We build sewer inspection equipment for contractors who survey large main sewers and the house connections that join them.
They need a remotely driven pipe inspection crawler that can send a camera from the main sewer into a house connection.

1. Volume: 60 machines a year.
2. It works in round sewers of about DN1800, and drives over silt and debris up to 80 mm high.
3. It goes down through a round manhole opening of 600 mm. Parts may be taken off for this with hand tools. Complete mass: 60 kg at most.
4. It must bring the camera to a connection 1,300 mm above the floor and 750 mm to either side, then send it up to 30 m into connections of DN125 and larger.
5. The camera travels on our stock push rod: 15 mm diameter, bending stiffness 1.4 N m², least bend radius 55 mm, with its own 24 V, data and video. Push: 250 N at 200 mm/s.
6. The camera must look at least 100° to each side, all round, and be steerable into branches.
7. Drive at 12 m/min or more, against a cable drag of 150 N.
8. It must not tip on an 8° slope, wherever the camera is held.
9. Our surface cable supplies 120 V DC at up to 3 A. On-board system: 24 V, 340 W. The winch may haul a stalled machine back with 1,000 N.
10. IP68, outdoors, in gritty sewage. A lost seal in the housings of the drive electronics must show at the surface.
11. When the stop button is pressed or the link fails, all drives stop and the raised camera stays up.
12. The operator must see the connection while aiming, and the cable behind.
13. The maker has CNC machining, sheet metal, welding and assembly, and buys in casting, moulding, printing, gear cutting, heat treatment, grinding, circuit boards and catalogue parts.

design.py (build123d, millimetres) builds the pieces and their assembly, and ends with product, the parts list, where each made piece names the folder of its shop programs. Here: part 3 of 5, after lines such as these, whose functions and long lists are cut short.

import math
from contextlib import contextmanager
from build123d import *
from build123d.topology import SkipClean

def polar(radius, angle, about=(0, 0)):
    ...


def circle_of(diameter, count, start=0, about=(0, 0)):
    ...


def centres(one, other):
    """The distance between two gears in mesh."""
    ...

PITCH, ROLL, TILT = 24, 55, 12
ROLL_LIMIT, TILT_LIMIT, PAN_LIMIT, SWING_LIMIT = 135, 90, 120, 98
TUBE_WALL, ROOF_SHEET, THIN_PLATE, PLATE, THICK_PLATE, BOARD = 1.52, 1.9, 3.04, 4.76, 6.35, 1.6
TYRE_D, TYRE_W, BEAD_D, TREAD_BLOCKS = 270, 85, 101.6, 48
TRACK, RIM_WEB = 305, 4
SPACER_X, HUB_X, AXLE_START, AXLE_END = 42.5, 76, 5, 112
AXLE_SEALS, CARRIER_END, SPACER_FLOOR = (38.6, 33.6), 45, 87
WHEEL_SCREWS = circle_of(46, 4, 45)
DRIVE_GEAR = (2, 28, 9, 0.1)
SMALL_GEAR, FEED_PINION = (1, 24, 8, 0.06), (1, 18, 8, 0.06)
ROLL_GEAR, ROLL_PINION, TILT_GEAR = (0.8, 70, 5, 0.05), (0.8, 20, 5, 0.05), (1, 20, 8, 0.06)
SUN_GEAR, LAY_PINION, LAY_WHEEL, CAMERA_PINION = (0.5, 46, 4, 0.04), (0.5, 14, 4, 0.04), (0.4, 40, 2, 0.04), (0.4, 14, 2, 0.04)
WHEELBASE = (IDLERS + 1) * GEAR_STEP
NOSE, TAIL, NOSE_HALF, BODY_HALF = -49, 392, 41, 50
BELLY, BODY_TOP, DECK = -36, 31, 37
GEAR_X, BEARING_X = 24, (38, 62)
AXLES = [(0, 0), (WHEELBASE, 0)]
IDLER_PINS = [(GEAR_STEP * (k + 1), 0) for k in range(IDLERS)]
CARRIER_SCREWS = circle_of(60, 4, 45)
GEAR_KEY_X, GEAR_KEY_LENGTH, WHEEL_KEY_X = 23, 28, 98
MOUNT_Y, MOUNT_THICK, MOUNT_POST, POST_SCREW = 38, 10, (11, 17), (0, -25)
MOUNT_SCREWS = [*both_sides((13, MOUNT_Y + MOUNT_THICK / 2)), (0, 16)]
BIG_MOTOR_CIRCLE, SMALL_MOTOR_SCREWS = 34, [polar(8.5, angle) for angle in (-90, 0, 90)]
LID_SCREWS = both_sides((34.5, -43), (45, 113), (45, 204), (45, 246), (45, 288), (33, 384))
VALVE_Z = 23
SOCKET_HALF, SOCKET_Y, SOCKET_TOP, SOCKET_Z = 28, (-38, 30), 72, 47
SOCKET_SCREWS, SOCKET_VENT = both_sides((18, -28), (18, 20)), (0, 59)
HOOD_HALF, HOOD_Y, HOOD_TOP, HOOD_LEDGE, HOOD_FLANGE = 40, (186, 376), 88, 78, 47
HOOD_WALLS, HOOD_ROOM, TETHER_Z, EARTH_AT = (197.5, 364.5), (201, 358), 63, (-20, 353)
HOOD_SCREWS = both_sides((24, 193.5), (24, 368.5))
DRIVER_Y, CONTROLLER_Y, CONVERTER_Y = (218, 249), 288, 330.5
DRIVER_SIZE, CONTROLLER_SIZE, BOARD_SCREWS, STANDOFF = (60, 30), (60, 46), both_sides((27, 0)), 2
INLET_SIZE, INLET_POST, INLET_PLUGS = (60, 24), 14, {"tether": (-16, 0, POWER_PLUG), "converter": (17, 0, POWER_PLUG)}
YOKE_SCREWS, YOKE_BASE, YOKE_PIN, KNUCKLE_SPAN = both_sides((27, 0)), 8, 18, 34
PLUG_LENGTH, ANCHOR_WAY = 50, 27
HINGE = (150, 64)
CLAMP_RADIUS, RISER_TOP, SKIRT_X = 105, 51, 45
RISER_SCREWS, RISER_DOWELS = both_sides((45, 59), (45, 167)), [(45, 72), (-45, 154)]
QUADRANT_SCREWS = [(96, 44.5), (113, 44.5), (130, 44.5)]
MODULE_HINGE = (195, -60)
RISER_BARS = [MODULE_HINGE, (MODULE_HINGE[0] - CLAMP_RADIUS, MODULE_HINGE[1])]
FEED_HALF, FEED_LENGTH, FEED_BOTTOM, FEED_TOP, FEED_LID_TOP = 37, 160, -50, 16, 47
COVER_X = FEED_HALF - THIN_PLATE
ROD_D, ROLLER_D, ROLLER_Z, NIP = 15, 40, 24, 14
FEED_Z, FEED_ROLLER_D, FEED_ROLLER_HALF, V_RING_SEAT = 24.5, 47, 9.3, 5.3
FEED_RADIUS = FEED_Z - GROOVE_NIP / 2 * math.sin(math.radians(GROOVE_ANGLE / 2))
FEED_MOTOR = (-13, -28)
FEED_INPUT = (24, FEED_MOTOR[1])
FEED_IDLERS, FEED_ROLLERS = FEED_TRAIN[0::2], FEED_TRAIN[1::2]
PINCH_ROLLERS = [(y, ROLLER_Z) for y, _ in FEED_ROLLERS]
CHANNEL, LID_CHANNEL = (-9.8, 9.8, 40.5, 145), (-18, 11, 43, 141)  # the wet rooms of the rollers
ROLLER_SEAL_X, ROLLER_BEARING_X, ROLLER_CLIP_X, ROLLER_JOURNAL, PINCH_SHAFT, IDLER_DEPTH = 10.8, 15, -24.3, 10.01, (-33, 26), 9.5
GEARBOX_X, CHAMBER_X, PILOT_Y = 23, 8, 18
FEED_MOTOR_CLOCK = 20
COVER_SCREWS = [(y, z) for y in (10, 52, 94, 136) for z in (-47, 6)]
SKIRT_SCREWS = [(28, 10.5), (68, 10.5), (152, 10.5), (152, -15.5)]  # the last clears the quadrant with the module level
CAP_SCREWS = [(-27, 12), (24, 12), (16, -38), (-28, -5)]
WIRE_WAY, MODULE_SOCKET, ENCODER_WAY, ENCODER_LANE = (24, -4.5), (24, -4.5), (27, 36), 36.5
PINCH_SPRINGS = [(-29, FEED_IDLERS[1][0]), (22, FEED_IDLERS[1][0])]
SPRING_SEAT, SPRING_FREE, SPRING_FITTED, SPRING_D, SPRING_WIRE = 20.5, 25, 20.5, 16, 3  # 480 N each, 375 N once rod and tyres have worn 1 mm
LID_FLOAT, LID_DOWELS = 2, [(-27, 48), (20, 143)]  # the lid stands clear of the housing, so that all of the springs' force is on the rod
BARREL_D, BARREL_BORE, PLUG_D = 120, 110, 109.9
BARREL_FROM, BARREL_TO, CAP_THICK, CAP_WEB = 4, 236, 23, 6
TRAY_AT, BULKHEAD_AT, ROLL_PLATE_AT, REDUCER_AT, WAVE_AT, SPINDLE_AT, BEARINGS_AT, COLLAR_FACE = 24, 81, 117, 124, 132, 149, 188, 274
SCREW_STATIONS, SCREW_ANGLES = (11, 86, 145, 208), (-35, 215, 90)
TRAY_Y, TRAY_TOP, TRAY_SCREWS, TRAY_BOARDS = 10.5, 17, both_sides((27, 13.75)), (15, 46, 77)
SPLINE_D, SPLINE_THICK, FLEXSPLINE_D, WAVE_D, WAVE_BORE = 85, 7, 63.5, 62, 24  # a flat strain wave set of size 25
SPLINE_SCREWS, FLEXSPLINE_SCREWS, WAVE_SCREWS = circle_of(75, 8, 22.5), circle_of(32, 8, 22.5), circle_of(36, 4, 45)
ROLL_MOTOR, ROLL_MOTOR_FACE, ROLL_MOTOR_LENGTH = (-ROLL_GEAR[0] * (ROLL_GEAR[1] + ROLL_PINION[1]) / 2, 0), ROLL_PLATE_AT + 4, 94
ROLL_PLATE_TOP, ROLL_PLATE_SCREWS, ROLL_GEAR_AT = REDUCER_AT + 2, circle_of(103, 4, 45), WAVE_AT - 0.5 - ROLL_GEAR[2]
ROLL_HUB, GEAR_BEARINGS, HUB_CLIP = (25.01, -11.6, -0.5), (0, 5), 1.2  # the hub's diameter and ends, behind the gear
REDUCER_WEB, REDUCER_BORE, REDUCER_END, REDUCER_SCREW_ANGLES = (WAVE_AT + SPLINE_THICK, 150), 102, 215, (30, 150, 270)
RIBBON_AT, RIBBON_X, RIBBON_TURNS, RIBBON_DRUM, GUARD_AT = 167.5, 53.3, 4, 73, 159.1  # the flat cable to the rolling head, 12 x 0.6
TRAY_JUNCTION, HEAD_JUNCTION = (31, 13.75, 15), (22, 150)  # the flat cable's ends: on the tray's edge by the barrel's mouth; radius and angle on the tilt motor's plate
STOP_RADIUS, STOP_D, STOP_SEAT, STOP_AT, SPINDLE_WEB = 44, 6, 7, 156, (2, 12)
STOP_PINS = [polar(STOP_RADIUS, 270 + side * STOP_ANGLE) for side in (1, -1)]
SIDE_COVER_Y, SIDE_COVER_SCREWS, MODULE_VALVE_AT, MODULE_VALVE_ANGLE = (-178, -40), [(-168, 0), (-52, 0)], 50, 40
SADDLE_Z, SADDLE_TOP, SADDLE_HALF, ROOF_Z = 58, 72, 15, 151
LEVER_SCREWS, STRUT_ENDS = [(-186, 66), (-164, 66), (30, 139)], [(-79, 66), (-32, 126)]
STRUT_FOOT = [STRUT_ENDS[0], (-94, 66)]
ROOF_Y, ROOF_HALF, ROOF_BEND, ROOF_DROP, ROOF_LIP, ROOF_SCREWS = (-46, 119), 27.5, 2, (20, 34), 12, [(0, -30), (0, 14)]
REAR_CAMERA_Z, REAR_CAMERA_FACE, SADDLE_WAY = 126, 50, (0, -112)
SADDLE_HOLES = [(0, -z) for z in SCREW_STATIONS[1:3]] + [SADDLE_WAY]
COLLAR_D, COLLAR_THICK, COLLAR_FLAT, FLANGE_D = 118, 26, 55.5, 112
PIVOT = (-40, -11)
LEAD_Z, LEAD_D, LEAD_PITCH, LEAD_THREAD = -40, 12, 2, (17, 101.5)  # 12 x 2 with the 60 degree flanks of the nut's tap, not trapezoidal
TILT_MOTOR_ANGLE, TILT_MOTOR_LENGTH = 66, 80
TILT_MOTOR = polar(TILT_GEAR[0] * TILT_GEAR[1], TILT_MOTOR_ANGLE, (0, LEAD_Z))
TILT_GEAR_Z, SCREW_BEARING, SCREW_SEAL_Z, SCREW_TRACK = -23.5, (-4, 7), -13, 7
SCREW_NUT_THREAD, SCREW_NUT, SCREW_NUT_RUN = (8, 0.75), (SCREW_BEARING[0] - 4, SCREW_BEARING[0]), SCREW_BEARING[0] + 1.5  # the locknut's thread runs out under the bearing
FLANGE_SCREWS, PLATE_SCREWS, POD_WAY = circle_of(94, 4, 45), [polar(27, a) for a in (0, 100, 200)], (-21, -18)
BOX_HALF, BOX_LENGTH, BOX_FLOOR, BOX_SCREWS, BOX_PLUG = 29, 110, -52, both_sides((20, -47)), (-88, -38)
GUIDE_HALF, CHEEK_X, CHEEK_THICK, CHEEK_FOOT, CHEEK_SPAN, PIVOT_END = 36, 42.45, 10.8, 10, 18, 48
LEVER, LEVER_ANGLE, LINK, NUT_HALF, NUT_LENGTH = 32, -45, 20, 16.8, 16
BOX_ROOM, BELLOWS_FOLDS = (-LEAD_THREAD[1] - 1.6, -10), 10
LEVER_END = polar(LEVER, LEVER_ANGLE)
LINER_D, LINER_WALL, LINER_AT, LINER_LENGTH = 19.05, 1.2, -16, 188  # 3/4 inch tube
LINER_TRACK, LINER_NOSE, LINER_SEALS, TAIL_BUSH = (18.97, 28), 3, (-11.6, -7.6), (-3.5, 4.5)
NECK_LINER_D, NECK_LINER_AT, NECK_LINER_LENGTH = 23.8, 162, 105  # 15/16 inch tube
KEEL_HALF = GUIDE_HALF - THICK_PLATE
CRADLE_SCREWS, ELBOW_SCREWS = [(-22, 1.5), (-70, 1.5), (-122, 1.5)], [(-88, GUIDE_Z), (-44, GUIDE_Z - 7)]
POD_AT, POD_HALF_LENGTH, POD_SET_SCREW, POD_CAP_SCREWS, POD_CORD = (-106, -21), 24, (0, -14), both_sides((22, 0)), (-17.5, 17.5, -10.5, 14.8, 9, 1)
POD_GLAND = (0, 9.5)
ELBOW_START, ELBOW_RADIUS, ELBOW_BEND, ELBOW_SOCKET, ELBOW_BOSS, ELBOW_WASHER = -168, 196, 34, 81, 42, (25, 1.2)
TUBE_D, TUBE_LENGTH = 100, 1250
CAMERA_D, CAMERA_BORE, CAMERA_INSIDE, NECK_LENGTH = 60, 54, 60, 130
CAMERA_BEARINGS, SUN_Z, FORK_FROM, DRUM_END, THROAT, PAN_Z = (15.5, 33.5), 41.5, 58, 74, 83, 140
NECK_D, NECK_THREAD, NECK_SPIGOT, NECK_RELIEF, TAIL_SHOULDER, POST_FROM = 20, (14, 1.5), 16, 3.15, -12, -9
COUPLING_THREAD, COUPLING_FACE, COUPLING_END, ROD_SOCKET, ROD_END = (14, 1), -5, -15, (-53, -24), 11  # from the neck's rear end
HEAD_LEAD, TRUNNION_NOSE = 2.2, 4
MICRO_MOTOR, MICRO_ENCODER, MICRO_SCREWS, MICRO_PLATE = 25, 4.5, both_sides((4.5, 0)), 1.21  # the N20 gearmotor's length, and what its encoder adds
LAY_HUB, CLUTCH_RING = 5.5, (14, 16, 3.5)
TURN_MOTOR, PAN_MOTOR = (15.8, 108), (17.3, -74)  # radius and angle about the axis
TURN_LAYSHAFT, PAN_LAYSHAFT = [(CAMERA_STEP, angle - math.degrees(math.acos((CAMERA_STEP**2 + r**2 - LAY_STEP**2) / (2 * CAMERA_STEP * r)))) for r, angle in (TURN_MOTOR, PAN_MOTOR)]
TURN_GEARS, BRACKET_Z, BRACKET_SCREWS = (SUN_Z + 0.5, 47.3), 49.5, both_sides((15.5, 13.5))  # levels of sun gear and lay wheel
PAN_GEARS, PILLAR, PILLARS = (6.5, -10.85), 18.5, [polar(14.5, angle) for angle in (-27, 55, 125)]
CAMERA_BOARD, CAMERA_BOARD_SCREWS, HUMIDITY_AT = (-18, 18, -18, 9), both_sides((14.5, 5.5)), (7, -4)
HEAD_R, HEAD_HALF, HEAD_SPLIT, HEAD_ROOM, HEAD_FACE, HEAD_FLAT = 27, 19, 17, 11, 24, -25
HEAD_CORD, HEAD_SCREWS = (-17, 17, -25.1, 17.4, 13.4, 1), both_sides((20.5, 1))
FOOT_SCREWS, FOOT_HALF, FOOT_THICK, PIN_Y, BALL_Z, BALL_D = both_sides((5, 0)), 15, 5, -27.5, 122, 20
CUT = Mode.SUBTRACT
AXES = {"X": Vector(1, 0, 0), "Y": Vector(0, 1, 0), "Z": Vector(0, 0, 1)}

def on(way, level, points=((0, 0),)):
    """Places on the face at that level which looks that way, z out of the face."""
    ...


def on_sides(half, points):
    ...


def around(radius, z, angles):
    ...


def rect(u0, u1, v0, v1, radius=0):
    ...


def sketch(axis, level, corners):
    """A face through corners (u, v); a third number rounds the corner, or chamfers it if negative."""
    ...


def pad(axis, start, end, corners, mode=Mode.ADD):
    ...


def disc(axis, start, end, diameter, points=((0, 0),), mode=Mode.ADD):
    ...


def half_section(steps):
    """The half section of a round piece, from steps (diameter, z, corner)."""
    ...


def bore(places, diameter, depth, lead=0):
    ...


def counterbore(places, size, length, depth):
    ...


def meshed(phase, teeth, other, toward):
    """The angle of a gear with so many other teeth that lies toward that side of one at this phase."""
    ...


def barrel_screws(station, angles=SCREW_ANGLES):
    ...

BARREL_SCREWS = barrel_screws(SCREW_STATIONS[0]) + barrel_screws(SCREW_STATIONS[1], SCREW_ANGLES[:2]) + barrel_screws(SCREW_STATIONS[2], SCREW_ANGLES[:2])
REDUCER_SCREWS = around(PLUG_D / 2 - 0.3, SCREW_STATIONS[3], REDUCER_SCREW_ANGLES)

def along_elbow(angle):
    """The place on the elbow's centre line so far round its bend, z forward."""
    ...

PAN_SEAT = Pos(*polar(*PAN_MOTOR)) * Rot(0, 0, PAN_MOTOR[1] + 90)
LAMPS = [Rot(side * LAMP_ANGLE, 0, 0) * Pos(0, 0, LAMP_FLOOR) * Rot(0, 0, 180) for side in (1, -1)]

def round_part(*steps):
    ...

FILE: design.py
def make_flexspline():
    inside, end = WAVE_D + 0.1, SPINDLE_AT - WAVE_AT
    with BuildPart() as part:
        revolve(half_section([(inside, 0), (FLEXSPLINE_D, 0), (FLEXSPLINE_D, end - 0.5, 1), (40, end - 0.5), (40, end), (WAVE_BORE, end), (WAVE_BORE, end - 3), (42, end - 3), (42, end - 1.2), (inside, end - 1.2)]))
        bore(on("+Z", end, FLEXSPLINE_SCREWS), 5.5, 3)
    return part.part


def make_wave_generator():
    with BuildPart() as part:
        revolve(half_section(rect(WAVE_BORE, WAVE_D, 0, SPLINE_THICK, -0.3)))
        counterbore(on("+Z", SPLINE_THICK, WAVE_SCREWS), 3, SPLINE_THICK, 2.2)
    return part.part


def make_ribbon_socket():
    with BuildPart() as part:
        pad("Z", 0, 13, rect(-9, 9, -4, 4, 1))
    return part.part


def make_pan_encoder():
    with BuildPart() as part:
        pad("Z", 0, 12, rect(-1, 1, -4, 4))
    return part.part


def make_humidity_sensor():
    with BuildPart() as part:
        pad("Z", 0, 1, rect(-1.5, 1.5, -1.5, 1.5))
    return part.part


def make_bellows(length):
    step = (length - 1.5) / BELLOWS_FOLDS / 2
    folds = [(k % 2, 0.75 + k * step) for k in range(2 * BELLOWS_FOLDS + 1)]
    return round_part((13, 0), (17, 0), (17, 0.5), (14.6, 0.5), *[(14.6 + 7.4 * out, z) for out, z in folds], (14.6, length - 0.5), (17, length - 0.5), (17, length), (13, length),
                      *[(13 + 7.4 * out, z) for out, z in reversed(folds)])


def make_converter():
    with BuildPart() as part:
        pad("Z", 0, BOARD, rect(-30.5, 30.5, -18.5, 18.5, 2))
        pad("Z", BOARD, 12.7, rect(-23, 23, -18.5, 18.5, 2))
        bore(on("+Z", BOARD, BOARD_SCREWS), 3.4, BOARD)
    return part.part


def mirrored(half):
    return half + [(corner[0], -corner[1], *corner[2:]) for corner in reversed(half)]


TYRE_INSIDE = [(BEAD_D / 2, 20), (62, 20, 6), (76, 37, 18), (112, 37, 18), (124, 20, 14)]
VALVE_AT = [(0, 13)]


def make_tyre():
    crown, side = TYRE_D / 2, TYRE_W / 2
    outside = [(BEAD_D / 2, 27), (60, 27), (73, side, 26), (114, side, 40), (crown - 5, 35, 7), (crown - 2, 24.5), (crown - 6, 24.5), (crown - 6, 21.5), (crown - 1.4, 21.5), (crown, 9), (crown - 5, 9),
               (crown - 5, 6), (crown, 6)]
    zigzag = [(-3, -23), (3, -15), (-3, -7.5), (3, 0), (-3, 7.5), (3, 15), (-3, 23)]
    with BuildPart() as part:
        revolve(sketch("Y", 0, mirrored(outside) + mirrored(TYRE_INSIDE)[::-1]))
        grooves = [sketch("X", crown - 4.5, [(y - 1.8, z) for y, z in zigzag] + [(y + 1.8, z) for y, z in reversed(zigzag)])]
        grooves += [Pos(crown - 5.5, 0, way * 24) * Rot(0, -way * 32, 0) * sketch("X", 0, rect(3.5, 8, min(0, way * 26), max(0, way * 26))) for way in (1, -1)]
        cutters = [Solid.extrude(groove, (24, 0, 0)) for groove in grooves]
        add([Rot(0, 0, (k + 0.25) * 360 / TREAD_BLOCKS) * cutter for k in range(TREAD_BLOCKS) for cutter in cutters], mode=CUT, clean=False)
    return part.part


def make_inner_tube():
    skin = sketch("Y", 0, mirrored(TYRE_INSIDE))
    with BuildPart() as part:
        revolve(skin)
        disc("X", 37, BEAD_D / 2 + 1, 7, VALVE_AT)
        disc("Z", 9, 33, 8, [(39, 0)])
        revolve(Face(skin.outer_wire().offset_2d(-1.2)), mode=CUT)
        disc("X", 39, 54, 2, VALVE_AT, CUT)
        disc("Z", 11.5, 33, 2.4, [(39, 0)], CUT)
    return part.part


def make_rim():
    seat = BEAD_D / 2
    with BuildPart() as part:
        revolve(sketch("Y", 0, mirrored([(16, RIM_WEB / 2), (seat - 2, RIM_WEB / 2, 5), (seat - 2, 31, 5), (58.5, 31, 2.5), (58.5, 27), (seat, 27)])))
        bore(on("+Z", RIM_WEB / 2, WHEEL_SCREWS), 6.6, RIM_WEB)
        disc("X", 45, 52, 7.4, VALVE_AT, CUT)
    return part.part


def make_neck_spring():
    wire, nose = 2.6, COUPLING_FACE - 6  # its pull ropes lie inside the coil; its plug is wired once it is screwed on the camera
    coils = [step for k in range(round(NECK_LENGTH / wire)) for step in ((NECK_D - 2, k * wire), (NECK_D + 0.5, (k + 0.5) * wire, 1))]
    return round_part((0, nose), (8.9, nose, -0.4), (8.9, COUPLING_FACE), (12.8, COUPLING_FACE), (12.8, -3), (10.5, -3), (10.5, 0), *coils, (NECK_D - 2, NECK_LENGTH), (NECK_THREAD[0], NECK_LENGTH),
                      (NECK_THREAD[0], 3), (0, 3))


def make_coupling_nut():
    size = COUPLING_THREAD[0]
    return round_part((size, COUPLING_END), (ROD_D + 0.4, COUPLING_END), (NECK_D - 0.5, COUPLING_END + 6), (NECK_D - 0.5, -0.2, -0.7), (10.6, -0.2), (10.6, -3), (size, -3))


# ---------------------------------------------------------------- frames

HERE, FORE, FLIP, ACROSS = [Location()], Rot(90, 0, 0), Rot(0, 180, 0), on("+X", 0)[0]
TRACTOR = Pos(0, 0, TYRE_D / 2)
SIDES = {"left": (TRACTOR, "front", "rear"), "right": (TRACTOR * Pos(0, WHEELBASE, 0) * Rot(0, 0, 180), "rear", "front")}  # frame, driven axle, other axle

YOKE = TRACTOR * Pos(0, TAIL, 0)
KNUCKLE = YOKE * Pos(0, YOKE_PIN, 0)
ANCHOR = KNUCKLE * on("+Y", KNUCKLE_SPAN)[0] * Rot(0, 0, -90)
MODULE = TRACTOR * Pos(0, *HINGE) * Rot(-PITCH, 0, 0) * Pos(0, *MODULE_HINGE).inverse()
BARREL = MODULE * FORE
TRAY = BARREL * Pos(0, 0, TRAY_AT)
HEAD = MODULE * Pos(0, -COLLAR_FACE, 0) * Rot(0, ROLL, 0)
COLLAR = HEAD * FORE
SPINDLE = COLLAR * Pos(0, 0, SPINDLE_AT - COLLAR_FACE)
POD_SOCKET = COLLAR * Pos(*POD_WAY)
INNER_JUNCTION = COLLAR * Pos(*polar(*HEAD_JUNCTION), -COLLAR_THICK - 3) * Rot(0, 0, HEAD_JUNCTION[1] - 90) * FLIP
GUIDE = HEAD * Pos(0, *PIVOT) * Rot(-TILT, 0, 0)
POD = GUIDE * Pos(0, *POD_AT)
TUBE = GUIDE * along_elbow(ELBOW_BEND)
CAMERA = TUBE * Pos(0, (CAMERA_D - TUBE_D) / 2 + TUBE_WALL + 0.05, TUBE_LENGTH - CAMERA_INSIDE) * Rot(0, 0, -90)  # it lies on the tube's wall
FITTING = CAMERA * Pos(0, 0, TAIL_SHOULDER - NECK_LENGTH)
EYE = CAMERA * Pos(0, 0, PAN_Z)
FORK_BOARD = CAMERA * Pos(0, 0, FORK_FROM - 2) * FLIP
HOOD_BOARDS = [TRACTOR * place for place in on("-Z", HOOD_LEDGE - STANDOFF, [(0, y) for y in (*DRIVER_Y, CONTROLLER_Y)])]
CONVERTER = TRACTOR * on("-Z", HOOD_LEDGE, [(0, CONVERTER_Y)])[0]
INLET_BOARD = CONVERTER * Pos(0, 0, BOARD + INLET_POST)
TETHER_SOCKET = TRACTOR * on("+Y", HOOD_WALLS[1], [(0, TETHER_Z)])[0]
LINK_SOCKET = MODULE * on("+Y", FEED_LENGTH, [MODULE_SOCKET])[0] * Rot(0, 0, 105)
ENCODER_SOCKET = MODULE * Pos(*ENCODER_WAY, FEED_TOP) * Rot(0, 0, 68)
SADDLE_SOCKET = MODULE * Pos(*SADDLE_WAY, SADDLE_TOP) * Rot(0, 0, 90)
BARREL_BOARDS = [TRAY * place for place in on("+Y", TRAY_TOP + STANDOFF, [(0, z) for z in TRAY_BOARDS])]


# ---------------------------------------------------------------- order of assembly

PLACES, BODIES, JOINS, JOINTS, COUPLES, ORDER = {}, {"tractor": []}, [], [], [], []
BENCHES = [ORDER]


def spot(frame, *offset):
    return list((frame * Pos(*offset) if offset else frame).position)


def heading(frame, way, length=1):
    vector = AXES[way[1]] * (1 if way[0] == "+" else -1) if isinstance(way, str) else Vector(way).normalized()
    return list((frame * Pos(vector * length)).position - frame.position)


def put(names, frame, moves):
    """A step of the order. The moves (way, length) lead from its place outward."""
    bench, step = BENCHES[-1], {}
    if bench:
        step = {"path": [heading(frame, *move) for move in moves]} if moves[1:] else {"from": heading(frame, moves[0][0]), "travel": moves[0][1]}
    bench.append({"put": list(names), **step})


def copy_of(piece, body, place):
    PLACES.setdefault(piece, []).append(place)
    name = f"{piece}-{len(PLACES[piece])}"
    BODIES.setdefault(body, []).append(name)
    return name


def fit(piece, body, frame, places=HERE, *moves, **joins):
    """Fits a copy at each place, by moves in that frame or else down its own axis, and names the last."""
    batches = {}
    for place in places:
        name = copy_of(piece, body, frame * place)
        JOINS.extend([name, other, kind] for kind, other in joins.items())
        batches.setdefault(() if moves else tuple(round(v, 6) for v in heading(place, "+Z")), []).append(name)
    for way, names in batches.items():
        put(names, frame, moves or [(way, 60)])
    return name


def fit_unit(frame, move, *parts):
    """Fits the parts (piece, body, place) of one bought unit together."""
    names = [copy_of(piece, body, frame * place) for piece, body, place in parts]
    put(names, frame, [move])
    return names


def fit_bearing(name, frame, z, move, inner, outer):
    return fit_unit(frame, move, (f"{name} inner ring", inner, Pos(0, 0, z)), (f"{name} outer ring", outer, Pos(0, 0, z)))


def join(one, other, kind):
    JOINS.append([one, other, kind])


@contextmanager
def group(name, frame, *moves):
    BENCHES.append([])
    yield
    ORDER.append({"group": name, "steps": BENCHES.pop()})
    put([f"@{name}"], frame, moves)


def hinge(name, on_body, frame, way="+Z", moves=None, **more):
    JOINTS.append({"name": name, "type": "hinge", "on": on_body, "moves": moves or name, "at": spot(frame), "axis": heading(frame, way), **more})


def couple(follower, drive, ratio, *between):
    COUPLES.append({"follows": follower, "drive": drive, "ratio": ratio, "between": list(between)})


def turned(angle):
    return Rot(0, 0, angle)


def raised(*heights):
    return [Pos(0, 0, z) for z in heights]


def fit_board(piece, body, frame):
    fit("Board standoff", body, frame, on("+Z", -STANDOFF, BOARD_SCREWS))
    fit(piece, body, frame)
    fit("Board screw", body, frame, on("+Z", BOARD, BOARD_SCREWS))


def fit_axle(wheel, side, y):
    axle = side * Pos(0, y, 0) * ACROSS
    carrier = axle * Pos(0, 0, NOSE_HALF)
    hinge(wheel, "tractor", axle * Pos(0, 0, BEARING_X[1]))
    with group(f"{wheel} cartridge", axle, ("+Z", 60)):
        shaft = fit("Stub axle", wheel, axle)
        for x, way in zip(BEARING_X, ("-Z", "+Z")):
            join(fit_bearing("Axle bearing", axle, x, (way, 60), wheel, "tractor")[0], shaft, "press")
        with group(f"{wheel} carrier", axle, ("+Z", 90)):
            housing = fit("Bearing carrier", "tractor", carrier)
            for z in AXLE_SEALS:
                fit("Axle seal", "tractor", carrier, raised(z), ("-Z", 50), press=housing)
        fit("Carrier O-ring", "tractor", carrier, raised(-0.575), ("-Z", 50))
        fit("Gear key", wheel, axle, [Pos(8.5, 0, GEAR_KEY_X)], ("+X", 30), press=shaft)
    fit("Carrier screw, sealed", "tractor", carrier, on("+Z", 6, CARRIER_SCREWS))
    return fit("Axle gear", wheel, side, on("+X", GEAR_X, [(y, 0)]), ("-X", 28.5), ("+Z", 70))


def build_tractor():
    fit("Body", "tractor", TRACTOR)
    fit("Fill valve", "tractor", TRACTOR, on("-Y", NOSE + 0.5, [(0, VALVE_Z)]))
    trains = {name: [] for name in SIDES}
    for name, (side, driven, _) in SIDES.items():
        for k, place in enumerate(on("+X", 0, IDLER_PINS), 1):
            idler, stud = f"{name} idler {k}", side * place
            hinge(idler, "tractor", stud * Pos(0, 0, GEAR_X))
            pin = fit("Idler pin", "tractor", stud, press="Body-1")
            with group(idler, side, ("-X", 14), ("+Z", 70)):
                wheel = fit("Idler gear", idler, stud * Pos(0, 0, GEAR_X) * turned(k * 180 / DRIVE_GEAR[1]))
                inner, outer = fit_bearing("Idler bearing", stud, GEAR_X, ("-Z", 20), "tractor", idler)
            JOINS.extend([[inner, pin, "press"], [outer, wheel, "press"]])
            fit("Idler clip", "tractor", stud, raised(GEAR_X - 1.05), ("+Y", 50), snap=pin)
            trains[name].append((idler, wheel))
    for name, (side, driven, _) in SIDES.items():
        wheel = f"{name} {driven} wheel"
        trains[name].insert(0, (wheel, fit_axle(wheel, side, 0)))
        fit("Bevel wheel", wheel, side, [ACROSS], ("-X", 20), ("+Z", 70))
        fit("Axle circlip", wheel, side, on("+X", 6.95), ("-X", 5), ("+Z", 60), snap=f"Stub axle-{len(PLACES['Stub axle'])}")
    for name, (side, _, other) in SIDES.items():
        wheel = f"{name} {other} wheel"
        trains[name].append((wheel, fit_axle(wheel, side, WHEELBASE)))
        for x in (16, 8):
            fit("Axle sleeve", wheel, side, on("+X", x, AXLES[1:]), ("-X", x + 4), ("+Z", 60))
        fit("Axle circlip", wheel, side, on("+X", 6.95, AXLES[1:]), ("-X", 5), ("+Z", 60), snap=f"Stub axle-{len(PLACES['Stub axle'])}")
    for k, (name, (side, _, _)) in enumerate(SIDES.items(), 1):
        rotor, face, apex = f"{name} pinion", MOUNT_Y + MOUNT_THICK, on("+Y", 0)[0] * turned(10)
        hinge(rotor, "tractor", side * Pos(0, face, 0), "+Y")
        with group(f"{name} drive", side, ("+Y", 14), ("+Z", 70)):
            fit("Motor mount", "tractor", side)
            _, shaft = fit_unit(side, ("+Y", 40), ("Drive motor", "tractor", on("-Y", face)[0] * turned(45)), ("Drive motor shaft", rotor, apex * Pos(0, 0, face) * FLIP))
            fit("Drive motor screw", "tractor", side, on("-Y", MOUNT_Y, circle_of(BIG_MOTOR_CIRCLE, 4, 45)))
            pinion = fit("Bevel pinion", rotor, side, [apex], ("-Y", 40), glue=shaft)
            with group(f"{name} post", side, ("-Y", 40)):
                post = fit("Pinion post", "tractor", side)
                fit("Bush", "tractor", side, on("+Y", MOUNT_POST[1]), press=post)
            fit("Cap screw", "tractor", side, on("+Y", face, [POST_SCREW]))
        fit("Mount screw, sealed", "tractor", side, on("-Z", BELLY, MOUNT_SCREWS))
        couple(rotor, trains[name][0][0], -2, pinion, f"Bevel wheel-{k}")
        for (drive, driver), (follower, wheel) in zip(trains[name], trains[name][1:]):
            couple(follower, drive, -1, wheel, driver)


def close_tractor():
    fit("Riser dowel", "tractor", TRACTOR, on("+Z", BODY_TOP - 10, RISER_DOWELS), press="Body-1")
    fit("Lid seal", "tractor", TRACTOR, raised(BODY_TOP - 0.75))
    with group("deck", TRACTOR, ("+Z", 40)):
        fit("Lid", "tractor", TRACTOR)
        with group("socket", TRACTOR, ("+Z", 30)):
            fit("Socket block", "tractor", TRACTOR)
            fit("Connector", "tractor", TRACTOR, on("+Y", SOCKET_Y[1], [(0, SOCKET_Z)]))
            fit("Vent screw, sealed", "tractor", TRACTOR, on("-Y", SOCKET_Y[0], [SOCKET_VENT]))
            fit("Socket seal", "tractor", TRACTOR, raised(DECK + 0.75), ("-Z", 20))
        fit("Lid screw", "tractor", TRACTOR, on("-Z", BODY_TOP, SOCKET_SCREWS))
    fit("Lid screw", "tractor", TRACTOR, on("+Z", DECK, LID_SCREWS))
    with group("hood", TRACTOR, ("+Z", 30)):  # the leads come up through the lid's window, and are plugged before it goes on
        fit("Hood", "tractor", TRACTOR)
        for piece, board in zip(("Driver board", "Driver board", "Controller board"), HOOD_BOARDS):
            fit_board(piece, "tractor", board)
        fit("Converter", "tractor", CONVERTER)
        fit("Inlet pillar", "tractor", CONVERTER, on("+Z", BOARD, BOARD_SCREWS))
        fit("Inlet board", "tractor", INLET_BOARD)
        fit("Converter screw", "tractor", INLET_BOARD, on("+Z", BOARD, BOARD_SCREWS))
        fit("Earth tag", "tractor", TRACTOR, on("-Z", HOOD_LEDGE, [EARTH_AT]))
        fit("Earth screw", "tractor", TRACTOR, on("-Z", HOOD_LEDGE - 1, [EARTH_AT]))
        fit("Tether connector", "tractor", TETHER_SOCKET)
        fit("Hood seal", "tractor", TRACTOR, raised(DECK + 0.75), ("-Z", 20))
    fit("Hood screw, sealed", "tractor", TRACTOR, on("+Z", HOOD_FLANGE, HOOD_SCREWS))

    hinge("tether fold", "tractor", KNUCKLE, "+X", "knuckle", range=[0, 90], holds_by="hand")
    hinge("tether swing", "knuckle", ANCHOR, "+X", "anchor", range=[-SWING_LIMIT, SWING_LIMIT], holds_by="hand")
    fit("Tether yoke", "tractor", YOKE, HERE, ("+Y", 30))
    fit("Yoke screw", "tractor", YOKE, on("+Y", YOKE_BASE, YOKE_SCREWS))
    with group("anchor", YOKE, ("+Y", 40)):
        fit("Tether knuckle", "knuckle", KNUCKLE)
        fit("Tether anchor", "anchor", ANCHOR)
        fit("Anchor grommet", "anchor", ANCHOR, on("+Y", 6, [(0, ANCHOR_WAY)]), press="Tether anchor-1")
        fit("Anchor pin", "anchor", ANCHOR, on("+X", -11), press="Tether anchor-1")
    pin = fit("Yoke pin", "tractor", KNUCKLE, [ACROSS])  # drawn, it lets the tether go with its knuckle and anchor
    fit("Yoke clip", "tractor", KNUCKLE, [place * turned(-90) for place in on_sides(18.15, [(0, 0)])], ("+Y", 30), snap=pin)

    fit("Riser base", "tractor", TRACTOR)
    fit("Riser screw", "tractor", TRACTOR, on("+Z", RISER_TOP - 6.5, RISER_SCREWS))
    fit("Quadrant", "tractor", TRACTOR, on("+X", -SKIRT_X), ("-X", 40))
    fit("Quadrant screw", "tractor", TRACTOR, on("-X", -SKIRT_X, QUADRANT_SCREWS))
    fit("Riser bar", "module", MODULE, on("+X", 0, RISER_BARS))
    fit("Quadrant", "tractor", TRACTOR, on("+X", SKIRT_X - PLATE))
    fit("Quadrant screw", "tractor", TRACTOR, on("+X", SKIRT_X, QUADRANT_SCREWS))


def fit_wheels():
    for name, (side, *ends) in SIDES.items():
        for end, place in zip(ends, on("+X", 0, AXLES)):
            wheel, axle = f"{name} {end} wheel", side * place
            fit("Wheel key", wheel, axle, [Pos(10, 0, WHEEL_KEY_X)], ("+X", 30), press=BODIES[wheel][0])
            fit("Axle spacer", wheel, axle, HERE, ("+Z", 90))
            fit("Wheel hub", wheel, axle)
            fit("Axle bolt, thread lock", wheel, axle, raised(AXLE_END + 14))
            fit_unit(axle, ("+Z", 70), *[(piece, wheel, Pos(0, 0, TRACK / 2)) for piece in ("Rim", "Inner tube", "Tyre")])
            fit("Wheel screw, thread lock", wheel, axle, on("+Z", (TRACK + RIM_WEB) / 2, WHEEL_SCREWS))


def fit_pinch_roller(roller, frame, lid):
    """A roller between its two bushes; its set screw looks out of the channel."""
    hinge(roller, "feed lid", frame)
    fit("Roller bush", "feed lid", frame, raised(LID_CHANNEL[0]), ("+Z", 15), ("+X", 60), press=lid)
    fit("Roller bush", "feed lid", frame, [Pos(0, 0, LID_CHANNEL[1]) * FLIP], ("-Z", 15), ("+X", 60), press=lid)
    with group(roller, frame, ("+X", 70)):
        hub = fit("Roller hub", roller, frame)
        fit("Roller tyre", roller, frame, glue=hub)
    name = fit("Pinch shaft", roller, frame, HERE, ("+Z", 80))
    fit("Roller set screw", roller, frame, on("+X", 8.5, [(0, -13)]))
    return name


def fit_feed_roller(roller, frame, housing):
    """The roller is pinned first; seals and bearings then go on from both ends of its shaft."""
    hinge(roller, "module", frame)
    with group(roller, frame, ("+X", 70)):
        fit("Feed roller", roller, frame)
        rings = [fit("V-ring", roller, side, raised(V_RING_SEAT)) for side in (frame, frame * FLIP)]
    shaft = fit("Roller shaft", roller, frame, HERE, ("+Z", 80))
    fit("Roller pin", roller, frame, on("+X", -14), press=shaft)
    for side, ring in zip((frame, frame * FLIP), rings):
        fit("Roller seal", "module", side, raised(ROLLER_SEAL_X), press=housing)
        inner, outer = fit_bearing("Roller bearing", side, ROLLER_BEARING_X, ("+Z", 40), roller, "module")
        JOINS.extend([[ring, shaft, "press"], [inner, shaft, "press"], [outer, housing, "press"]])
    fit("Roller circlip", roller, frame, raised(ROLLER_CLIP_X + 0.05), ("-Z", 30), snap=shaft)
    fit("Gear shim", roller, frame, raised(GEARBOX_X))
    return shaft


def build_feed():
    teeth, per_mm = SMALL_GEAR[1], math.degrees(1 / FEED_RADIUS)
    idle = meshed(90, teeth, teeth, 0)
    slope = math.degrees(math.asin((FEED_IDLERS[0][1] - FEED_INPUT[1]) / centres(FEED_PINION, SMALL_GEAR)))
    phase = math.remainder(meshed(idle, teeth, FEED_PINION[1], 180 + slope), 360 / FEED_PINION[1])
    drive = MODULE * on("+X", 0, [FEED_INPUT])[0] * turned(phase)
    housing = fit("Feed housing", "module", MODULE)
    fit("Pilot bush", "module", MODULE, on("-Y", PILOT_Y + 6, [FEED_MOTOR]), press=housing)

    def fit_gear(piece, body, frame, shaft, play=0):
        fit("Small key", body, frame, [Pos(4, 0, GEARBOX_X + 5)], ("+X", 4), ("+Z", 20), press=shaft)
        fit(piece, body, frame, raised(GEARBOX_X + 1 + play), press=shaft)

    for k, place in enumerate(on("+X", 0, FEED_ROLLERS), 1):
        roller, frame = f"feed roller {k}", MODULE * place * turned(90)
        fit_gear("Feed gear", roller, frame, fit_feed_roller(roller, frame, housing))
        fit("Bearing cap", "module", frame, raised(-FEED_HALF), ("-Z", 30), press=housing)  # last, as the shaft stands on an anvil while its gear is pressed on
    hinge("feed input", "module", drive * Pos(0, 0, GEARBOX_X))
    fit("Bush", "module", drive, raised(GEARBOX_X), press=housing)
    fit("Bush", "module", MODULE, on("-X", CHAMBER_X, [FEED_INPUT]), ("-X", 10), ("-Y", 50), press=housing)
    fit("Feed mitre wheel", "feed input", MODULE, [on("+X", FEED_MOTOR[0], [FEED_INPUT])[0] * turned(phase)], ("-Y", 50))
    shaft = fit("Input shaft", "feed input", drive)
    fit("Cross pin", "feed input", drive, on("-X", 7, [(0, FEED_MOTOR[0] + 16.5)]), press=shaft)
    fit_gear("Feed pinion", "feed input", drive, shaft, 0.1)
    for k, place in enumerate(on("+X", GEARBOX_X, FEED_IDLERS), 1):
        idler, frame = f"feed idler {k}", MODULE * place * turned(idle)
        hinge(idler, "module", frame)
        fit("Idler dowel", "module", frame, raised(-IDLER_DEPTH), press=housing)
        fit("Gear shim", "module", frame)
        with group(idler, frame, ("+Z", 30)):
            wheel = fit("Feed idler", idler, frame, raised(1.1))
            fit("Needle bearing", idler, frame, raised(1.1), ("-Z", 20), press=wheel)
        fit("Thrust washer", "module", frame, raised(9.2))
    COUPLES.append({"follows": "feed roller 1", "drive": "feed", "ratio": per_mm, "cable": True})  # the rollers drive the push rod by friction, and it turns the pinch rollers
    couple("feed idler 1", "feed roller 1", -1, "Feed idler-1", "Feed gear-1")
    couple("feed input", "feed idler 1", -teeth / FEED_PINION[1], "Feed pinion-1", "Feed idler-1")
    couple("feed idler 2", "feed roller 1", -1, "Feed idler-2", "Feed gear-1")
    couple("feed roller 2", "feed idler 2", -1, "Feed gear-2", "Feed idler-2")
    couple("feed pinion", "feed input", -1, "Feed mitre pinion-1", "Feed mitre wheel-1")
    fit("Elbow connector", "module", LINK_SOCKET)
    fit("Gearbox seal", "module", MODULE, on("+X", COVER_X - 0.56))
    fit("Gear cover", "module", MODULE, on("+X", COVER_X))
    fit("Cover screw", "module", MODULE, on("+X", FEED_HALF, COVER_SCREWS))
    fit("Lead connector", "module", ENCODER_SOCKET)
    fit("Lid dowel", "module", MODULE, on("+Z", FEED_TOP - 10, LID_DOWELS), press=housing)
    JOINTS.append({"name": "pinch", "type": "slide", "on": "module", "moves": "feed lid", "at": spot(MODULE, *LID_DOWELS[0], FEED_TOP), "axis": heading(MODULE, "+Z"), "range": [-LID_FLOAT, 1], "holds_by": "load"})
    with group("feed lid", MODULE, ("+Z", 40)):  # it rides on the rod
        lid = fit("Feed lid", "feed lid", MODULE)
        for k, place in enumerate(on("+X", 0, PINCH_ROLLERS), 1):
            shaft = fit_pinch_roller(f"pinch roller {k}", MODULE * place * turned(-90), lid)
        fit("Encoder magnet", "pinch roller 2", MODULE, on("+X", PINCH_SHAFT[1], PINCH_ROLLERS[1:]), glue=shaft)
        fit("Length encoder", "feed lid", MODULE, on("+X", 44.5, PINCH_ROLLERS[1:]), glue=lid)
        fit("Blanking plug", "feed lid", MODULE, on("+X", 44.5, PINCH_ROLLERS[:1]), press=lid)
    fit("Pinch spring", "module", MODULE, on("+Z", SPRING_SEAT, PINCH_SPRINGS))
    fit("Spring washer", "module", MODULE, on("+Z", SPRING_SEAT + SPRING_FITTED, PINCH_SPRINGS))
    fit("Pinch screw, thread lock", "module", MODULE, on("+Z", SPRING_SEAT + SPRING_FITTED + 1.6, PINCH_SPRINGS))
    for z in LINER_SEALS:
        fit("Liner seal", "module", BARREL, raised(z), press=housing)
    fit("Feed seal", "module", BARREL, raised(-0.56))
    apex, face = Pos(*FEED_MOTOR, -FEED_INPUT[0]) * turned(180 / 16 - phase), Pos(*FEED_MOTOR, CAP_WEB)
    hinge("feed pinion", "module", BARREL * face)
    with group("rear cap", BARREL, ("+Z", 40)):
        cap = fit("Rear cap", "module", BARREL)
        fit("Tail bush", "module", BARREL, raised(TAIL_BUSH[0]), ("-Z", 20), press=cap)
        _, shaft = fit_unit(BARREL, ("+Z", 50), ("Feed motor", "module", face * turned(FEED_MOTOR_CLOCK) * FLIP), ("Feed motor shaft", "feed pinion", apex * Pos(0, 0, FEED_INPUT[0] + CAP_WEB) * FLIP))
        fit("Feed motor screw, thread lock", "module", BARREL, on("-Z", 3.2, circle_of(BIG_MOTOR_CIRCLE, 4, FEED_MOTOR_CLOCK, FEED_MOTOR)))
        fit("Feed mitre pinion", "feed pinion", BARREL, [apex], ("-Z", 30), glue=shaft)
        fit("Barrel O-ring", "module", BARREL, raised(18.3), ("+Z", 120))
    fit("Cap screw", "module", BARREL, on("+Z", CAP_THICK - 13, CAP_SCREWS))


def build_roll_drive():
    """Goes on the back of the rolling head, on the bench; the whole then slides into the barrel."""
    face, phase, cup = Pos(*ROLL_MOTOR, ROLL_MOTOR_FACE), turned(meshed(0, ROLL_GEAR[1], ROLL_PINION[1], 180)), Pos(0, 0, WAVE_AT)
    hinge("wave generator", "module", BARREL * Pos(0, 0, ROLL_PLATE_AT + 5))
    hinge("roll pinion", "module", BARREL * face)
    COUPLES.append({"follows": "wave generator", "drive": "guide roll", "ratio": 100, "between": ["Wave generator-1", "Flexspline-1"], "unit": True})
    couple("roll pinion", "wave generator", -ROLL_GEAR[1] / ROLL_PINION[1], "Roll pinion-1", "Roll gear-1")
    with group("reducer housing", BARREL, ("-Z", 230)):
        housing = fit("Reducer housing", "module", BARREL)
        fit("Stop pin", "module", BARREL, on("+Z", REDUCER_WEB[1] - STOP_SEAT, STOP_PINS), press=housing)
    fit("Reducer screw", "module", BARREL, REDUCER_SCREWS)
    fit_unit(BARREL, ("-Z", 170), ("Circular spline", "module", cup), ("Flexspline", "head", cup * turned(-ROLL)))
    fit("Spline screw", "module", BARREL, on("-Z", WAVE_AT, SPLINE_SCREWS))
    fit("Flexspline screw, thread lock", "head", SPINDLE, on("-Z", -3, FLEXSPLINE_SCREWS))
    with group("roll drive", BARREL, ("-Z", 160)):
        plate = fit("Roll motor plate", "module", BARREL)
        rings = {"Gear bearing inner ring": "wave generator", "Gear bearing outer ring": "module"}
        rear, front = [[copy_of(ring, body, BARREL * Pos(0, 0, ROLL_PLATE_AT + z)) for ring, body in rings.items()] for z in GEAR_BEARINGS]
        put(front, BARREL, [("+Z", 30)])
        fit("Board tray", "module", TRAY, HERE, ("-Z", 30))
        fit("Tray screw", "module", BARREL, on("+Z", ROLL_PLATE_TOP, TRAY_SCREWS))
        _, shaft = fit_unit(BARREL, ("-Z", 120), ("Roll motor", "module", face), ("Roll motor shaft", "roll pinion", face * phase))
        fit("Small motor screw", "module", BARREL * Pos(*ROLL_MOTOR), on("+Z", ROLL_PLATE_TOP - 2.2, SMALL_MOTOR_SCREWS))
        fit("Roll pinion", "roll pinion", BARREL, [Pos(*ROLL_MOTOR, ROLL_GEAR_AT) * phase], glue=shaft)
        wheel = fit("Roll gear", "wave generator", BARREL, raised(ROLL_GEAR_AT))  # an anvil backs the front bearing's inner ring through the empty rear seat
        put(rear, BARREL, [("-Z", 8), ("-Y", 70)])  # a flat cup presses both of its rings at once, while plate and gear each stand on a support
        fit("Hub snap ring", "wave generator", BARREL, raised(ROLL_PLATE_AT - HUB_CLIP - 0.05), ("-Z", 2.15), ("-Y", 70), snap=wheel)
        for inner, outer in (rear, front):
            JOINS.extend([[inner, wheel, "press"], [outer, plate, "press"]])
        fit("Wave generator", "wave generator", BARREL, [cup])
        fit("Small cap screw", "wave generator", BARREL * cup, on("+Z", SPLINE_THICK - 2.2, WAVE_SCREWS))
        fit("Ribbon socket", "module", TRAY, [on("+X", TRAY_JUNCTION[0], [TRAY_JUNCTION[1:]])[0] * turned(90)], glue="Board tray-1")
        for board in BARREL_BOARDS:
            fit_board("Driver board", "module", board)
    fit("Spline screw", "module", BARREL, on("-Z", ROLL_PLATE_AT, ROLL_PLATE_SCREWS))


def nut_at(tilt):
    y, z = polar(LEVER, LEVER_ANGLE - tilt, PIVOT)
    return y - math.sqrt(LINK**2 - (z - LEAD_Z) ** 2)


LEVER_PIN, NUT_Y = polar(LEVER, LEVER_ANGLE - TILT, PIVOT), nut_at(TILT)
NUT = HEAD * Pos(0, NUT_Y, LEAD_Z)
BELLOWS = {"Rear bellows": (BOX_ROOM[1], NUT_Y + NUT_LENGTH / 2), "Front bellows": (BOX_ROOM[0], NUT_Y - NUT_LENGTH / 2)}  # packed with grease, from the box's wall to the nut


def build_head():
    screw, back = COLLAR * Pos(0, LEAD_Z) * turned(TILT_MOTOR_ANGLE), -COLLAR_THICK
    face, phase = Pos(*TILT_MOTOR, back - 3), turned(meshed(TILT_MOTOR_ANGLE, TILT_GEAR[1], TILT_GEAR[1], TILT_MOTOR_ANGLE))
    hinge("lead screw", "head", screw)
    hinge("tilt pinion", "head", COLLAR * face)
    JOINTS.append({"name": "tilt nut", "type": "slide", "on": "head", "moves": "tilt nut", "at": spot(NUT), "axis": heading(NUT, "-Y"), "range": [NUT_Y - nut_at(-1), NUT_Y - nut_at(TILT_LIMIT + 1)]})
    couple("lead screw", "tilt nut", -360 / LEAD_PITCH, "Lead screw-1", "Tilt nut-1")
    couple("tilt pinion", "lead screw", -1, "Tilt gear-2", "Tilt gear-1")
    collar = fit("Roll collar", "head", COLLAR)
    fit("Bell mouth", "head", COLLAR, press=collar)
    fit("Shaft seal", "head", screw, raised(SCREW_SEAL_Z), press=collar)
    with group("lead screw", screw, ("+Z", 60)):
        shaft = fit("Lead screw", "lead screw", screw)
        inner, outer = fit_bearing("Screw bearing", screw, SCREW_BEARING[0], ("-Z", 40), "lead screw", "head")
        fit("Screw locknut, thread lock", "lead screw", screw, raised(SCREW_NUT[0]), ("-Z", 30))
    JOINS.extend([[shaft, inner, "press"], [outer, collar, "press"]])
    fit("Small key", "lead screw", screw, [Pos(3, 0, TILT_GEAR_Z + 4)], ("+X", 4), ("-Z", 20), press=shaft)
    fit("Tilt gear", "lead screw", screw, raised(TILT_GEAR_Z), ("-Z", 30), press=shaft)
    with group("tilt motor", COLLAR, ("-Z", 30)):
        plate = fit("Tilt motor plate", "head", COLLAR, raised(back - 3))
        fit("Ribbon socket", "head", INNER_JUNCTION, glue=plate)
        _, shaft = fit_unit(COLLAR, ("-Z", 30), ("Tilt motor", "head", face), ("Tilt motor shaft", "tilt pinion", face * phase))
        fit("Small motor screw", "head", COLLAR * face, on("+Z", 3, SMALL_MOTOR_SCREWS))
        fit("Tilt gear", "tilt pinion", COLLAR, [Pos(*TILT_MOTOR, TILT_GEAR_Z) * phase], glue=shaft)
    fit("Cover screw", "head", COLLAR, on("-Z", back - 3, PLATE_SCREWS))
    with group("tilt box", HEAD, ("-Y", 130)):
        box = fit("Tilt box", "head", HEAD)
        fit("Bush", "head", HEAD, on("+Y", BOX_ROOM[0], [(0, LEAD_Z)]), ("+Y", 10), ("+Z", 30), press=box)
        fit("End plug", "head", HEAD, on("+Y", -BOX_LENGTH, [(0, LEAD_Z)]), ("-Y", 20), press=box)
        fit("Grease plug", "head", HEAD, on_sides(BOX_HALF, [BOX_PLUG]))
        with group("tilt nut", NUT, ("+Z", 40)):
            nut = fit("Tilt nut", "tilt nut", NUT)
            fit("Nut pin", "tilt nut", NUT, on_sides(NUT_HALF - 7, [(0, 0)]), press=nut)
        for piece, ends in BELLOWS.items():
            fit(piece, "head", HEAD, on("+Y", min(ends), [(0, LEAD_Z)]), ("+Z", 40))
    fit("Box screw", "head", COLLAR, on("+Z", -BOX_ROOM[1], BOX_SCREWS), ("+Z", 18.5), ("+Y", 40))
    fit("Access plug", "head", HEAD, on("+Y", -BOX_LENGTH, BOX_SCREWS), ("-Y", 20), press=box)
    fit("Lead connector", "head", POD_SOCKET)
    with group("liner", BARREL, ("-Z", 120)):
        bush = fit("Liner bush", "head", BARREL, raised(NECK_LINER_AT))
        fit("Rod liner", "head", BARREL, raised(LINER_AT), ("-Z", 20), glue=bush)
        join(fit("Neck liner", "head", BARREL, raised(NECK_LINER_AT), glue=bush), collar, "glue")
    with group("spindle", SPINDLE, ("-Z", 280)):  # all leads are plugged by now; the flat cable's free end is drawn through the slot as the spindle goes on
        spindle = fit("Roll spindle", "head", SPINDLE)
        fit("Spindle O-ring", "head", COLLAR, raised(back - 2.3))
    fit("Flange screw, sealed, thread lock", "head", COLLAR, on("-Z", back - 5, FLANGE_SCREWS))
    bearings = BARREL * Pos(0, 0, BEARINGS_AT)
    with group("roll bearings", bearings, ("-Z", 280)):
        housing = fit("Bearing housing", "module", bearings)
        for z in (47, 42):
            fit("Roll seal", "module", bearings, raised(z), ("-Z", 60), press=housing)
        fit_bearing("Roll bearing", bearings, 30, ("-Z", 50), "head", "module")
        fit("Bearing spacer", "module", bearings, raised(10), ("-Z", 40))
        fit("Bearing sleeve", "head", bearings, raised(10), ("-Z", 40))
        fit_bearing("Roll bearing", bearings, 0, ("-Z", 20), "head", "module")
        fit("Barrel O-ring", "module", bearings, raised(39.3), ("-Z", 50))
    for k in (1, 2):
        join(f"Roll bearing outer ring-{k}", housing, "press")
    fit("Locknut ring", "head", bearings, raised(-3), ("-Z", 200))
    fit("Locknut, thread lock", "head", bearings, raised(-13), ("-Z", 200))
    fit("Ribbon guard", "head", BARREL, raised(GUARD_AT), ("-Z", 180), glue=spindle)
    fit("Spindle pin", "head", SPINDLE, on("-Y", -23, [(0, STOP_AT - SPINDLE_AT)]), press=spindle)


def build_guide():
    slant = turned(math.degrees(math.atan2(LEAD_Z - LEVER_PIN[1], NUT_Y - LEVER_PIN[0])))
    for name, way, link_x, plate_x in (("left link", "+X", NUT_HALF + 0.2, KEEL_HALF), ("right link", "-X", -NUT_HALF - 0.2 - PLATE, -GUIDE_HALF)):
        hinge(name, "tilt nut", NUT * Pos(link_x, 0, 0), "+X")
        fit("Tilt link", name, HEAD, [on("+X", link_x, [LEVER_PIN])[0] * slant], (way, 40))
        with group(f"{name} plate", GUIDE, (way, 40)):
            plate = fit("Guide plate", "guide", GUIDE, on("+X", plate_x))
            fit("Lever pin", "guide", GUIDE * on(way, 0, [LEVER_END])[0], HERE, ("-Z", 20), press=plate)
            fit("Pivot washer", "guide", GUIDE * on(way, 0, [LEVER_END])[0], raised(GUIDE_HALF))
            fit("Pivot screw, thread lock", "guide", GUIDE * on(way, 0, [LEVER_END])[0], raised(GUIDE_HALF + 1))
            fit("Pivot pin", "guide", GUIDE * on(way, 0)[0], HERE, ("-Z", 25), press=plate)
    with group("cradle", GUIDE, ("+Z", 60)):
        cradle = fit("Cradle", "guide", GUIDE)
        fit("Insert", "guide", GUIDE, on_sides(KEEL_HALF, CRADLE_SCREWS), press=cradle)  # set with heat
        for at, half in zip(ELBOW_SCREWS, (36.5, 35.7)):
            fit("Short insert", "guide", GUIDE, on_sides(half, [at]), press=cradle)
    fit("Cradle screw", "guide", GUIDE, on_sides(GUIDE_HALF, CRADLE_SCREWS))
    for side, inward in ((1, "-X"), (-1, "+X")):
        frame = HEAD * Pos(side * CHEEK_X, *PIVOT)
        with group(f"cheek {inward}", frame, ((side, 0, 0), 40)):
            cheek = fit("Cheek", "head", frame)
            fit("Pivot bush", "head", frame, on(inward, -side * CHEEK_THICK / 2), press=cheek)
        fit("Cap screw", "head", frame, on("-Y", -PIVOT[0] - CHEEK_FOOT, [(0, CHEEK_SPAN), (0, -CHEEK_SPAN)]))
    fit("Pivot washer", "guide", GUIDE, on_sides(PIVOT_END, [(0, 0)]))
    fit("Pivot screw, thread lock", "guide", GUIDE, on_sides(PIVOT_END + 1, [(0, 0)]))
    with group("pod", POD, ("-Z", 60)):
        pod = fit("Pod", "guide", POD)
        fit_camera("guide", POD * on("-Y", -POD_HALF_LENGTH - 8)[0], pod)
        fit("Pod set screw, sealed", "guide", POD, on("-Z", -16, [POD_SET_SCREW]))
        fit("Pod seal", "guide", POD, on("-Y", POD_HALF_LENGTH - 0.375), ("+Y", 20))
        fit("Pod cap", "guide", POD, on("-Y", POD_HALF_LENGTH + PLATE), ("+Y", 20))
        fit("Pod gland", "guide", POD, on("+Y", POD_HALF_LENGTH + PLATE, [POD_GLAND]))
        fit("Small cap screw", "guide", POD, on("+Y", POD_HALF_LENGTH + PLATE, POD_CAP_SCREWS))
    fit("Pod boss", "guide", POD, on_sides(GUIDE_HALF, [(0, 0)]))
    fit("Pod screw", "guide", POD, on_sides(GUIDE_HALF + 1.5, [(0, 0)]))


def fit_camera(body, face, housing):
    fit("Monitoring camera", body, face, raised(-28.2), glue=housing)
    fit("Camera window", body, face, raised(-2), glue=housing)

def build_top_bracket():
    outside = SADDLE_HALF + THICK_PLATE
    fit("Bracket lever", "module", MODULE, on("+X", SADDLE_HALF))
    fit("Bracket lever", "module", MODULE, on("+X", -outside), ("-X", 60))
    fit("Lever screw", "module", MODULE, on_sides(outside, LEVER_SCREWS[:2]))
    with group("rear camera", MODULE, ("+Z", 60)):
        block = fit("Rear camera block", "module", MODULE)
        fit_camera("module", MODULE * on("+Y", REAR_CAMERA_FACE, [(0, REAR_CAMERA_Z)])[0], block)
    fit("Lever screw", "module", MODULE, on_sides(outside, LEVER_SCREWS[2:]))
    for way, x in (("+X", outside), ("-X", -outside - THIN_PLATE)):
        fit("Bracket strut", "module", MODULE, on("+X", x), (way, 60))
    fit("Roof screw, thread lock", "module", MODULE, on_sides(outside + THIN_PLATE, STRUT_FOOT))
    fit("Strut screw", "module", MODULE, on_sides(outside + THIN_PLATE, STRUT_ENDS[1:]))
    fit("Roof", "module", MODULE, raised(ROOF_Z))
    fit("Roof screw, thread lock", "module", MODULE, on("+Z", ROOF_Z + ROOF_SHEET, ROOF_SCREWS))


def build_module():
    build_feed()
    with group("barrel", BARREL, ("+Z", 140)):  # it halts 80 short of the rear cap, while the leads from the feed are plugged on their service loops
        fit("Barrel", "module", BARREL)
        fit("Bulkhead", "module", BARREL, raised(BULKHEAD_AT), ("-Z", 100))
        fit("Barrel screw, sealed", "module", BARREL, BARREL_SCREWS[3:5])
        with group("rolling head", BARREL, ("+Z", 270)):
            build_head()
            build_roll_drive()
        fit("Barrel screw, sealed", "module", BARREL, BARREL_SCREWS[5:])
        with group("saddle", MODULE, ("+Z", 60)):
            fit("Saddle", "module", MODULE)
            fit("Saddle O-ring", "module", MODULE, on("-Z", SADDLE_Z + 0.575, SADDLE_HOLES))
        fit("Saddle screw, sealed", "module", MODULE, on("+Z", SADDLE_TOP - 4.5, SADDLE_HOLES[:2]))
        fit("Lead connector", "module", SADDLE_SOCKET)  # its pigtail is drawn to the open mouth, and plugged into the junction there
        fit("Bearing screw, sealed", "module", BARREL, barrel_screws(SCREW_STATIONS[3]))
    fit("Barrel screw, sealed", "module", BARREL, BARREL_SCREWS[:3])
    fit("Fill valve", "module", BARREL, around(BARREL_D / 2 + 3, MODULE_VALVE_AT, [MODULE_VALVE_ANGLE]))
    fit("Side cover", "module", MODULE, HERE, ("+X", 30))
    fit("Cover spacer", "module", MODULE, on("+X", BARREL_D / 2, SIDE_COVER_SCREWS))
    fit("Side cover screw, sealed", "module", MODULE, on("+X", 64, SIDE_COVER_SCREWS))
    build_guide()
    build_top_bracket()
    for way, x in (("+X", SKIRT_X), ("-X", -SKIRT_X - PLATE)):
        fit("Skirt spacer", "module", MODULE, on(way, math.copysign(FEED_HALF, x), SKIRT_SCREWS))
        fit("Skirt", "module", MODULE, on("+X", x), (way, 30))
        fit("Skirt screw", "module", MODULE, on(way, math.copysign(SKIRT_X + PLATE, x), SKIRT_SCREWS))


def camera_train(axis, frame, motor, layshaft, k):
    """The motor's pinion drives a layshaft, which walks round the fixed sun gear: 9.4 to 1. Gives the frames of both."""
    (x, y), (u, v) = polar(*motor), polar(*layshaft)
    phase = meshed(0, SUN_GEAR[1], LAY_PINION[1], layshaft[1])
    lay = frame * Pos(u, v) * turned(phase)
    rotor = frame * Pos(x, y) * turned(meshed(phase, LAY_WHEEL[1], CAMERA_PINION[1], math.degrees(math.atan2(y - v, x - u))))
    couple(f"{axis} layshaft", f"camera {axis}", SUN_GEAR[1] / LAY_PINION[1], f"{axis.capitalize()} layshaft-1", f"Sun gear-{k}")
    couple(f"{axis} pinion", f"{axis} layshaft", -LAY_WHEEL[1] / CAMERA_PINION[1], f"Camera pinion-{k}", f"Lay wheel-{k}")
    return lay, rotor


def fit_micro_motor(piece, axis, body, face, rotor, level):
    hinge(f"{axis} pinion", body, face, "-Z")
    _, shaft = fit_unit(Location(), (heading(face, "-Z"), 30), (piece, body, face), (f"{piece} shaft", f"{axis} pinion", Location(face.position, (rotor * FLIP).orientation)))
    fit("Micro screw, thread lock", body, face, on("+Z", MICRO_PLATE, MICRO_SCREWS))
    fit("Camera pinion", f"{axis} pinion", rotor, raised(level), ("-Z", 20), glue=shaft)


def fit_rotation_drive(fork):
    (sun, wheel), (lay, rotor) = TURN_GEARS, camera_train("rotation", CAMERA, TURN_MOTOR, TURN_LAYSHAFT, 1)
    hinge("rotation layshaft", "camera fork", lay * Pos(0, 0, wheel))
    fit("Layshaft pin", "camera fork", lay, raised(sun), ("-Z", 30), press=fork)
    with group("rotation motor", CAMERA, ("-Z", 50)):
        fit("Rotation bracket", "camera fork", CAMERA, raised(BRACKET_Z))
        fit_micro_motor("Rotation motor", "rotation", "camera fork", CAMERA * Pos(*polar(*TURN_MOTOR), BRACKET_Z + MICRO_PLATE) * FLIP, rotor, wheel)
    fit("Camera board screw", "camera fork", CAMERA, on("-Z", BRACKET_Z + 4.5, BRACKET_SCREWS))
    fit("Board spacer", "camera fork", FORK_BOARD, on("+Z", -2, CAMERA_BOARD_SCREWS))
    with group("camera board", FORK_BOARD, ("+Z", 60)):
        board = fit("Camera board", "camera fork", FORK_BOARD)
        fit("Humidity sensor", "camera fork", FORK_BOARD, on("+Z", BOARD, [HUMIDITY_AT]), glue=board)  # soldered
    fit("Camera board screw", "camera fork", FORK_BOARD, on("+Z", BOARD, CAMERA_BOARD_SCREWS))
    with group("rotation layshaft", lay, ("-Z", 30)):
        shaft = fit("Rotation layshaft", "rotation layshaft", lay, raised(sun))
        fit("Lay wheel", "rotation layshaft", lay, raised(wheel), glue=shaft)


def fit_pan_drive():
    """It is built on the head's cover; the tips of both shafts then enter their bushes in the head."""
    frame, (sun, wheel), face = EYE * ACROSS, PAN_GEARS, HEAD_ROOM - PILLAR
    lay, rotor = camera_train("pan", frame, PAN_MOTOR, PAN_LAYSHAFT, 2)
    hinge("pan layshaft", "camera head", lay)
    fit("Motor pillar", "camera head", frame, on("-Z", HEAD_ROOM, PILLARS))
    shaft = fit("Pan layshaft", "pan layshaft", lay, raised(sun), ("-Z", 30))
    fit_sun_gear("camera fork", EYE * on("-X", sun + SUN_GEAR[2])[0])
    with group("pan motor", frame, ("-Z", 40)):
        fit("Pan motor plate", "camera head", frame, raised(face - MICRO_PLATE))
        fit_micro_motor("Pan motor", "pan", "camera head", frame * PAN_SEAT * Pos(0, 0, face) * FLIP, rotor, wheel)
    fit("Small motor screw", "camera head", frame, on("-Z", face - MICRO_PLATE, PILLARS))
    fit("Lay wheel", "pan layshaft", lay, raised(wheel), ("-Z", 20), glue=shaft)


def fit_pan_bearing(frame, housing):
    fit("Trunnion O-ring", "camera head", frame, raised(-6.2))
    join(fit_bearing("Camera bearing", frame, -5, ("+Z", 50), "camera fork", "camera head")[1], housing, "press")


def fit_sun_gear(body, frame):
    with group(f"{body} sun gear", frame, ("+Z", 30)):
        hub = fit("Clutch hub", body, frame)
        ring = fit("Clutch ring", body, frame, raised(SUN_GEAR[2] - CLUTCH_RING[2]), press=hub)
        fit("Sun gear", body, frame, press=ring)


def build_camera_head():
    head = fit("Camera head", "camera head", EYE)
    fit_pan_bearing(EYE * on("+X", -HEAD_ROOM)[0], head)
    fit("Micro bush", "camera head", EYE, on("+X", -HEAD_ROOM - 3, [polar(*PAN_LAYSHAFT), polar(*PAN_MOTOR)]), press=head)
    with group("head cover", EYE, ("+X", 40)):
        cover = fit("Head cover", "camera head", EYE)
        fit_pan_bearing(EYE * on("-X", HEAD_ROOM)[0], cover)
        fit("Micro bush", "camera head", EYE, on("-X", HEAD_ROOM + 3, [polar(*PAN_LAYSHAFT)]), press=cover)
        fit("Head O-ring", "camera head", EYE, on("+X", HEAD_SPLIT - 0.375), ("-X", 30))
        fit_pan_drive()
    fit("Head screw", "camera head", EYE, on("+X", HEAD_HALF, HEAD_SCREWS))
    with group("imager", EYE, ("+Z", 40)):
        imager = fit("Camera module", "camera head", EYE, raised(8), glue=head)
        fit("Pan encoder", "camera head", EYE, on("-Z", 8, [(TRUNNION_NOSE - 2, 0)]), glue=imager)
    fit("Window O-ring", "camera head", EYE, raised(HEAD_FACE - 2.425))
    fit("Lens window", "camera head", EYE, raised(HEAD_FACE - 1.85))
    fit("Lens ring", "camera head", EYE, raised(HEAD_FACE), press=head)
    fit("Lamp board", "camera head", EYE, LAMPS, glue=head)
    fit("Lamp cover", "camera head", EYE, LAMPS, glue=head)
    fit("Pin foot", "camera head", EYE, HERE, ("-Y", 20))
    fit("Head screw", "camera head", EYE, on("-Y", HEAD_FLAT - FOOT_THICK + 0.5, FOOT_SCREWS))
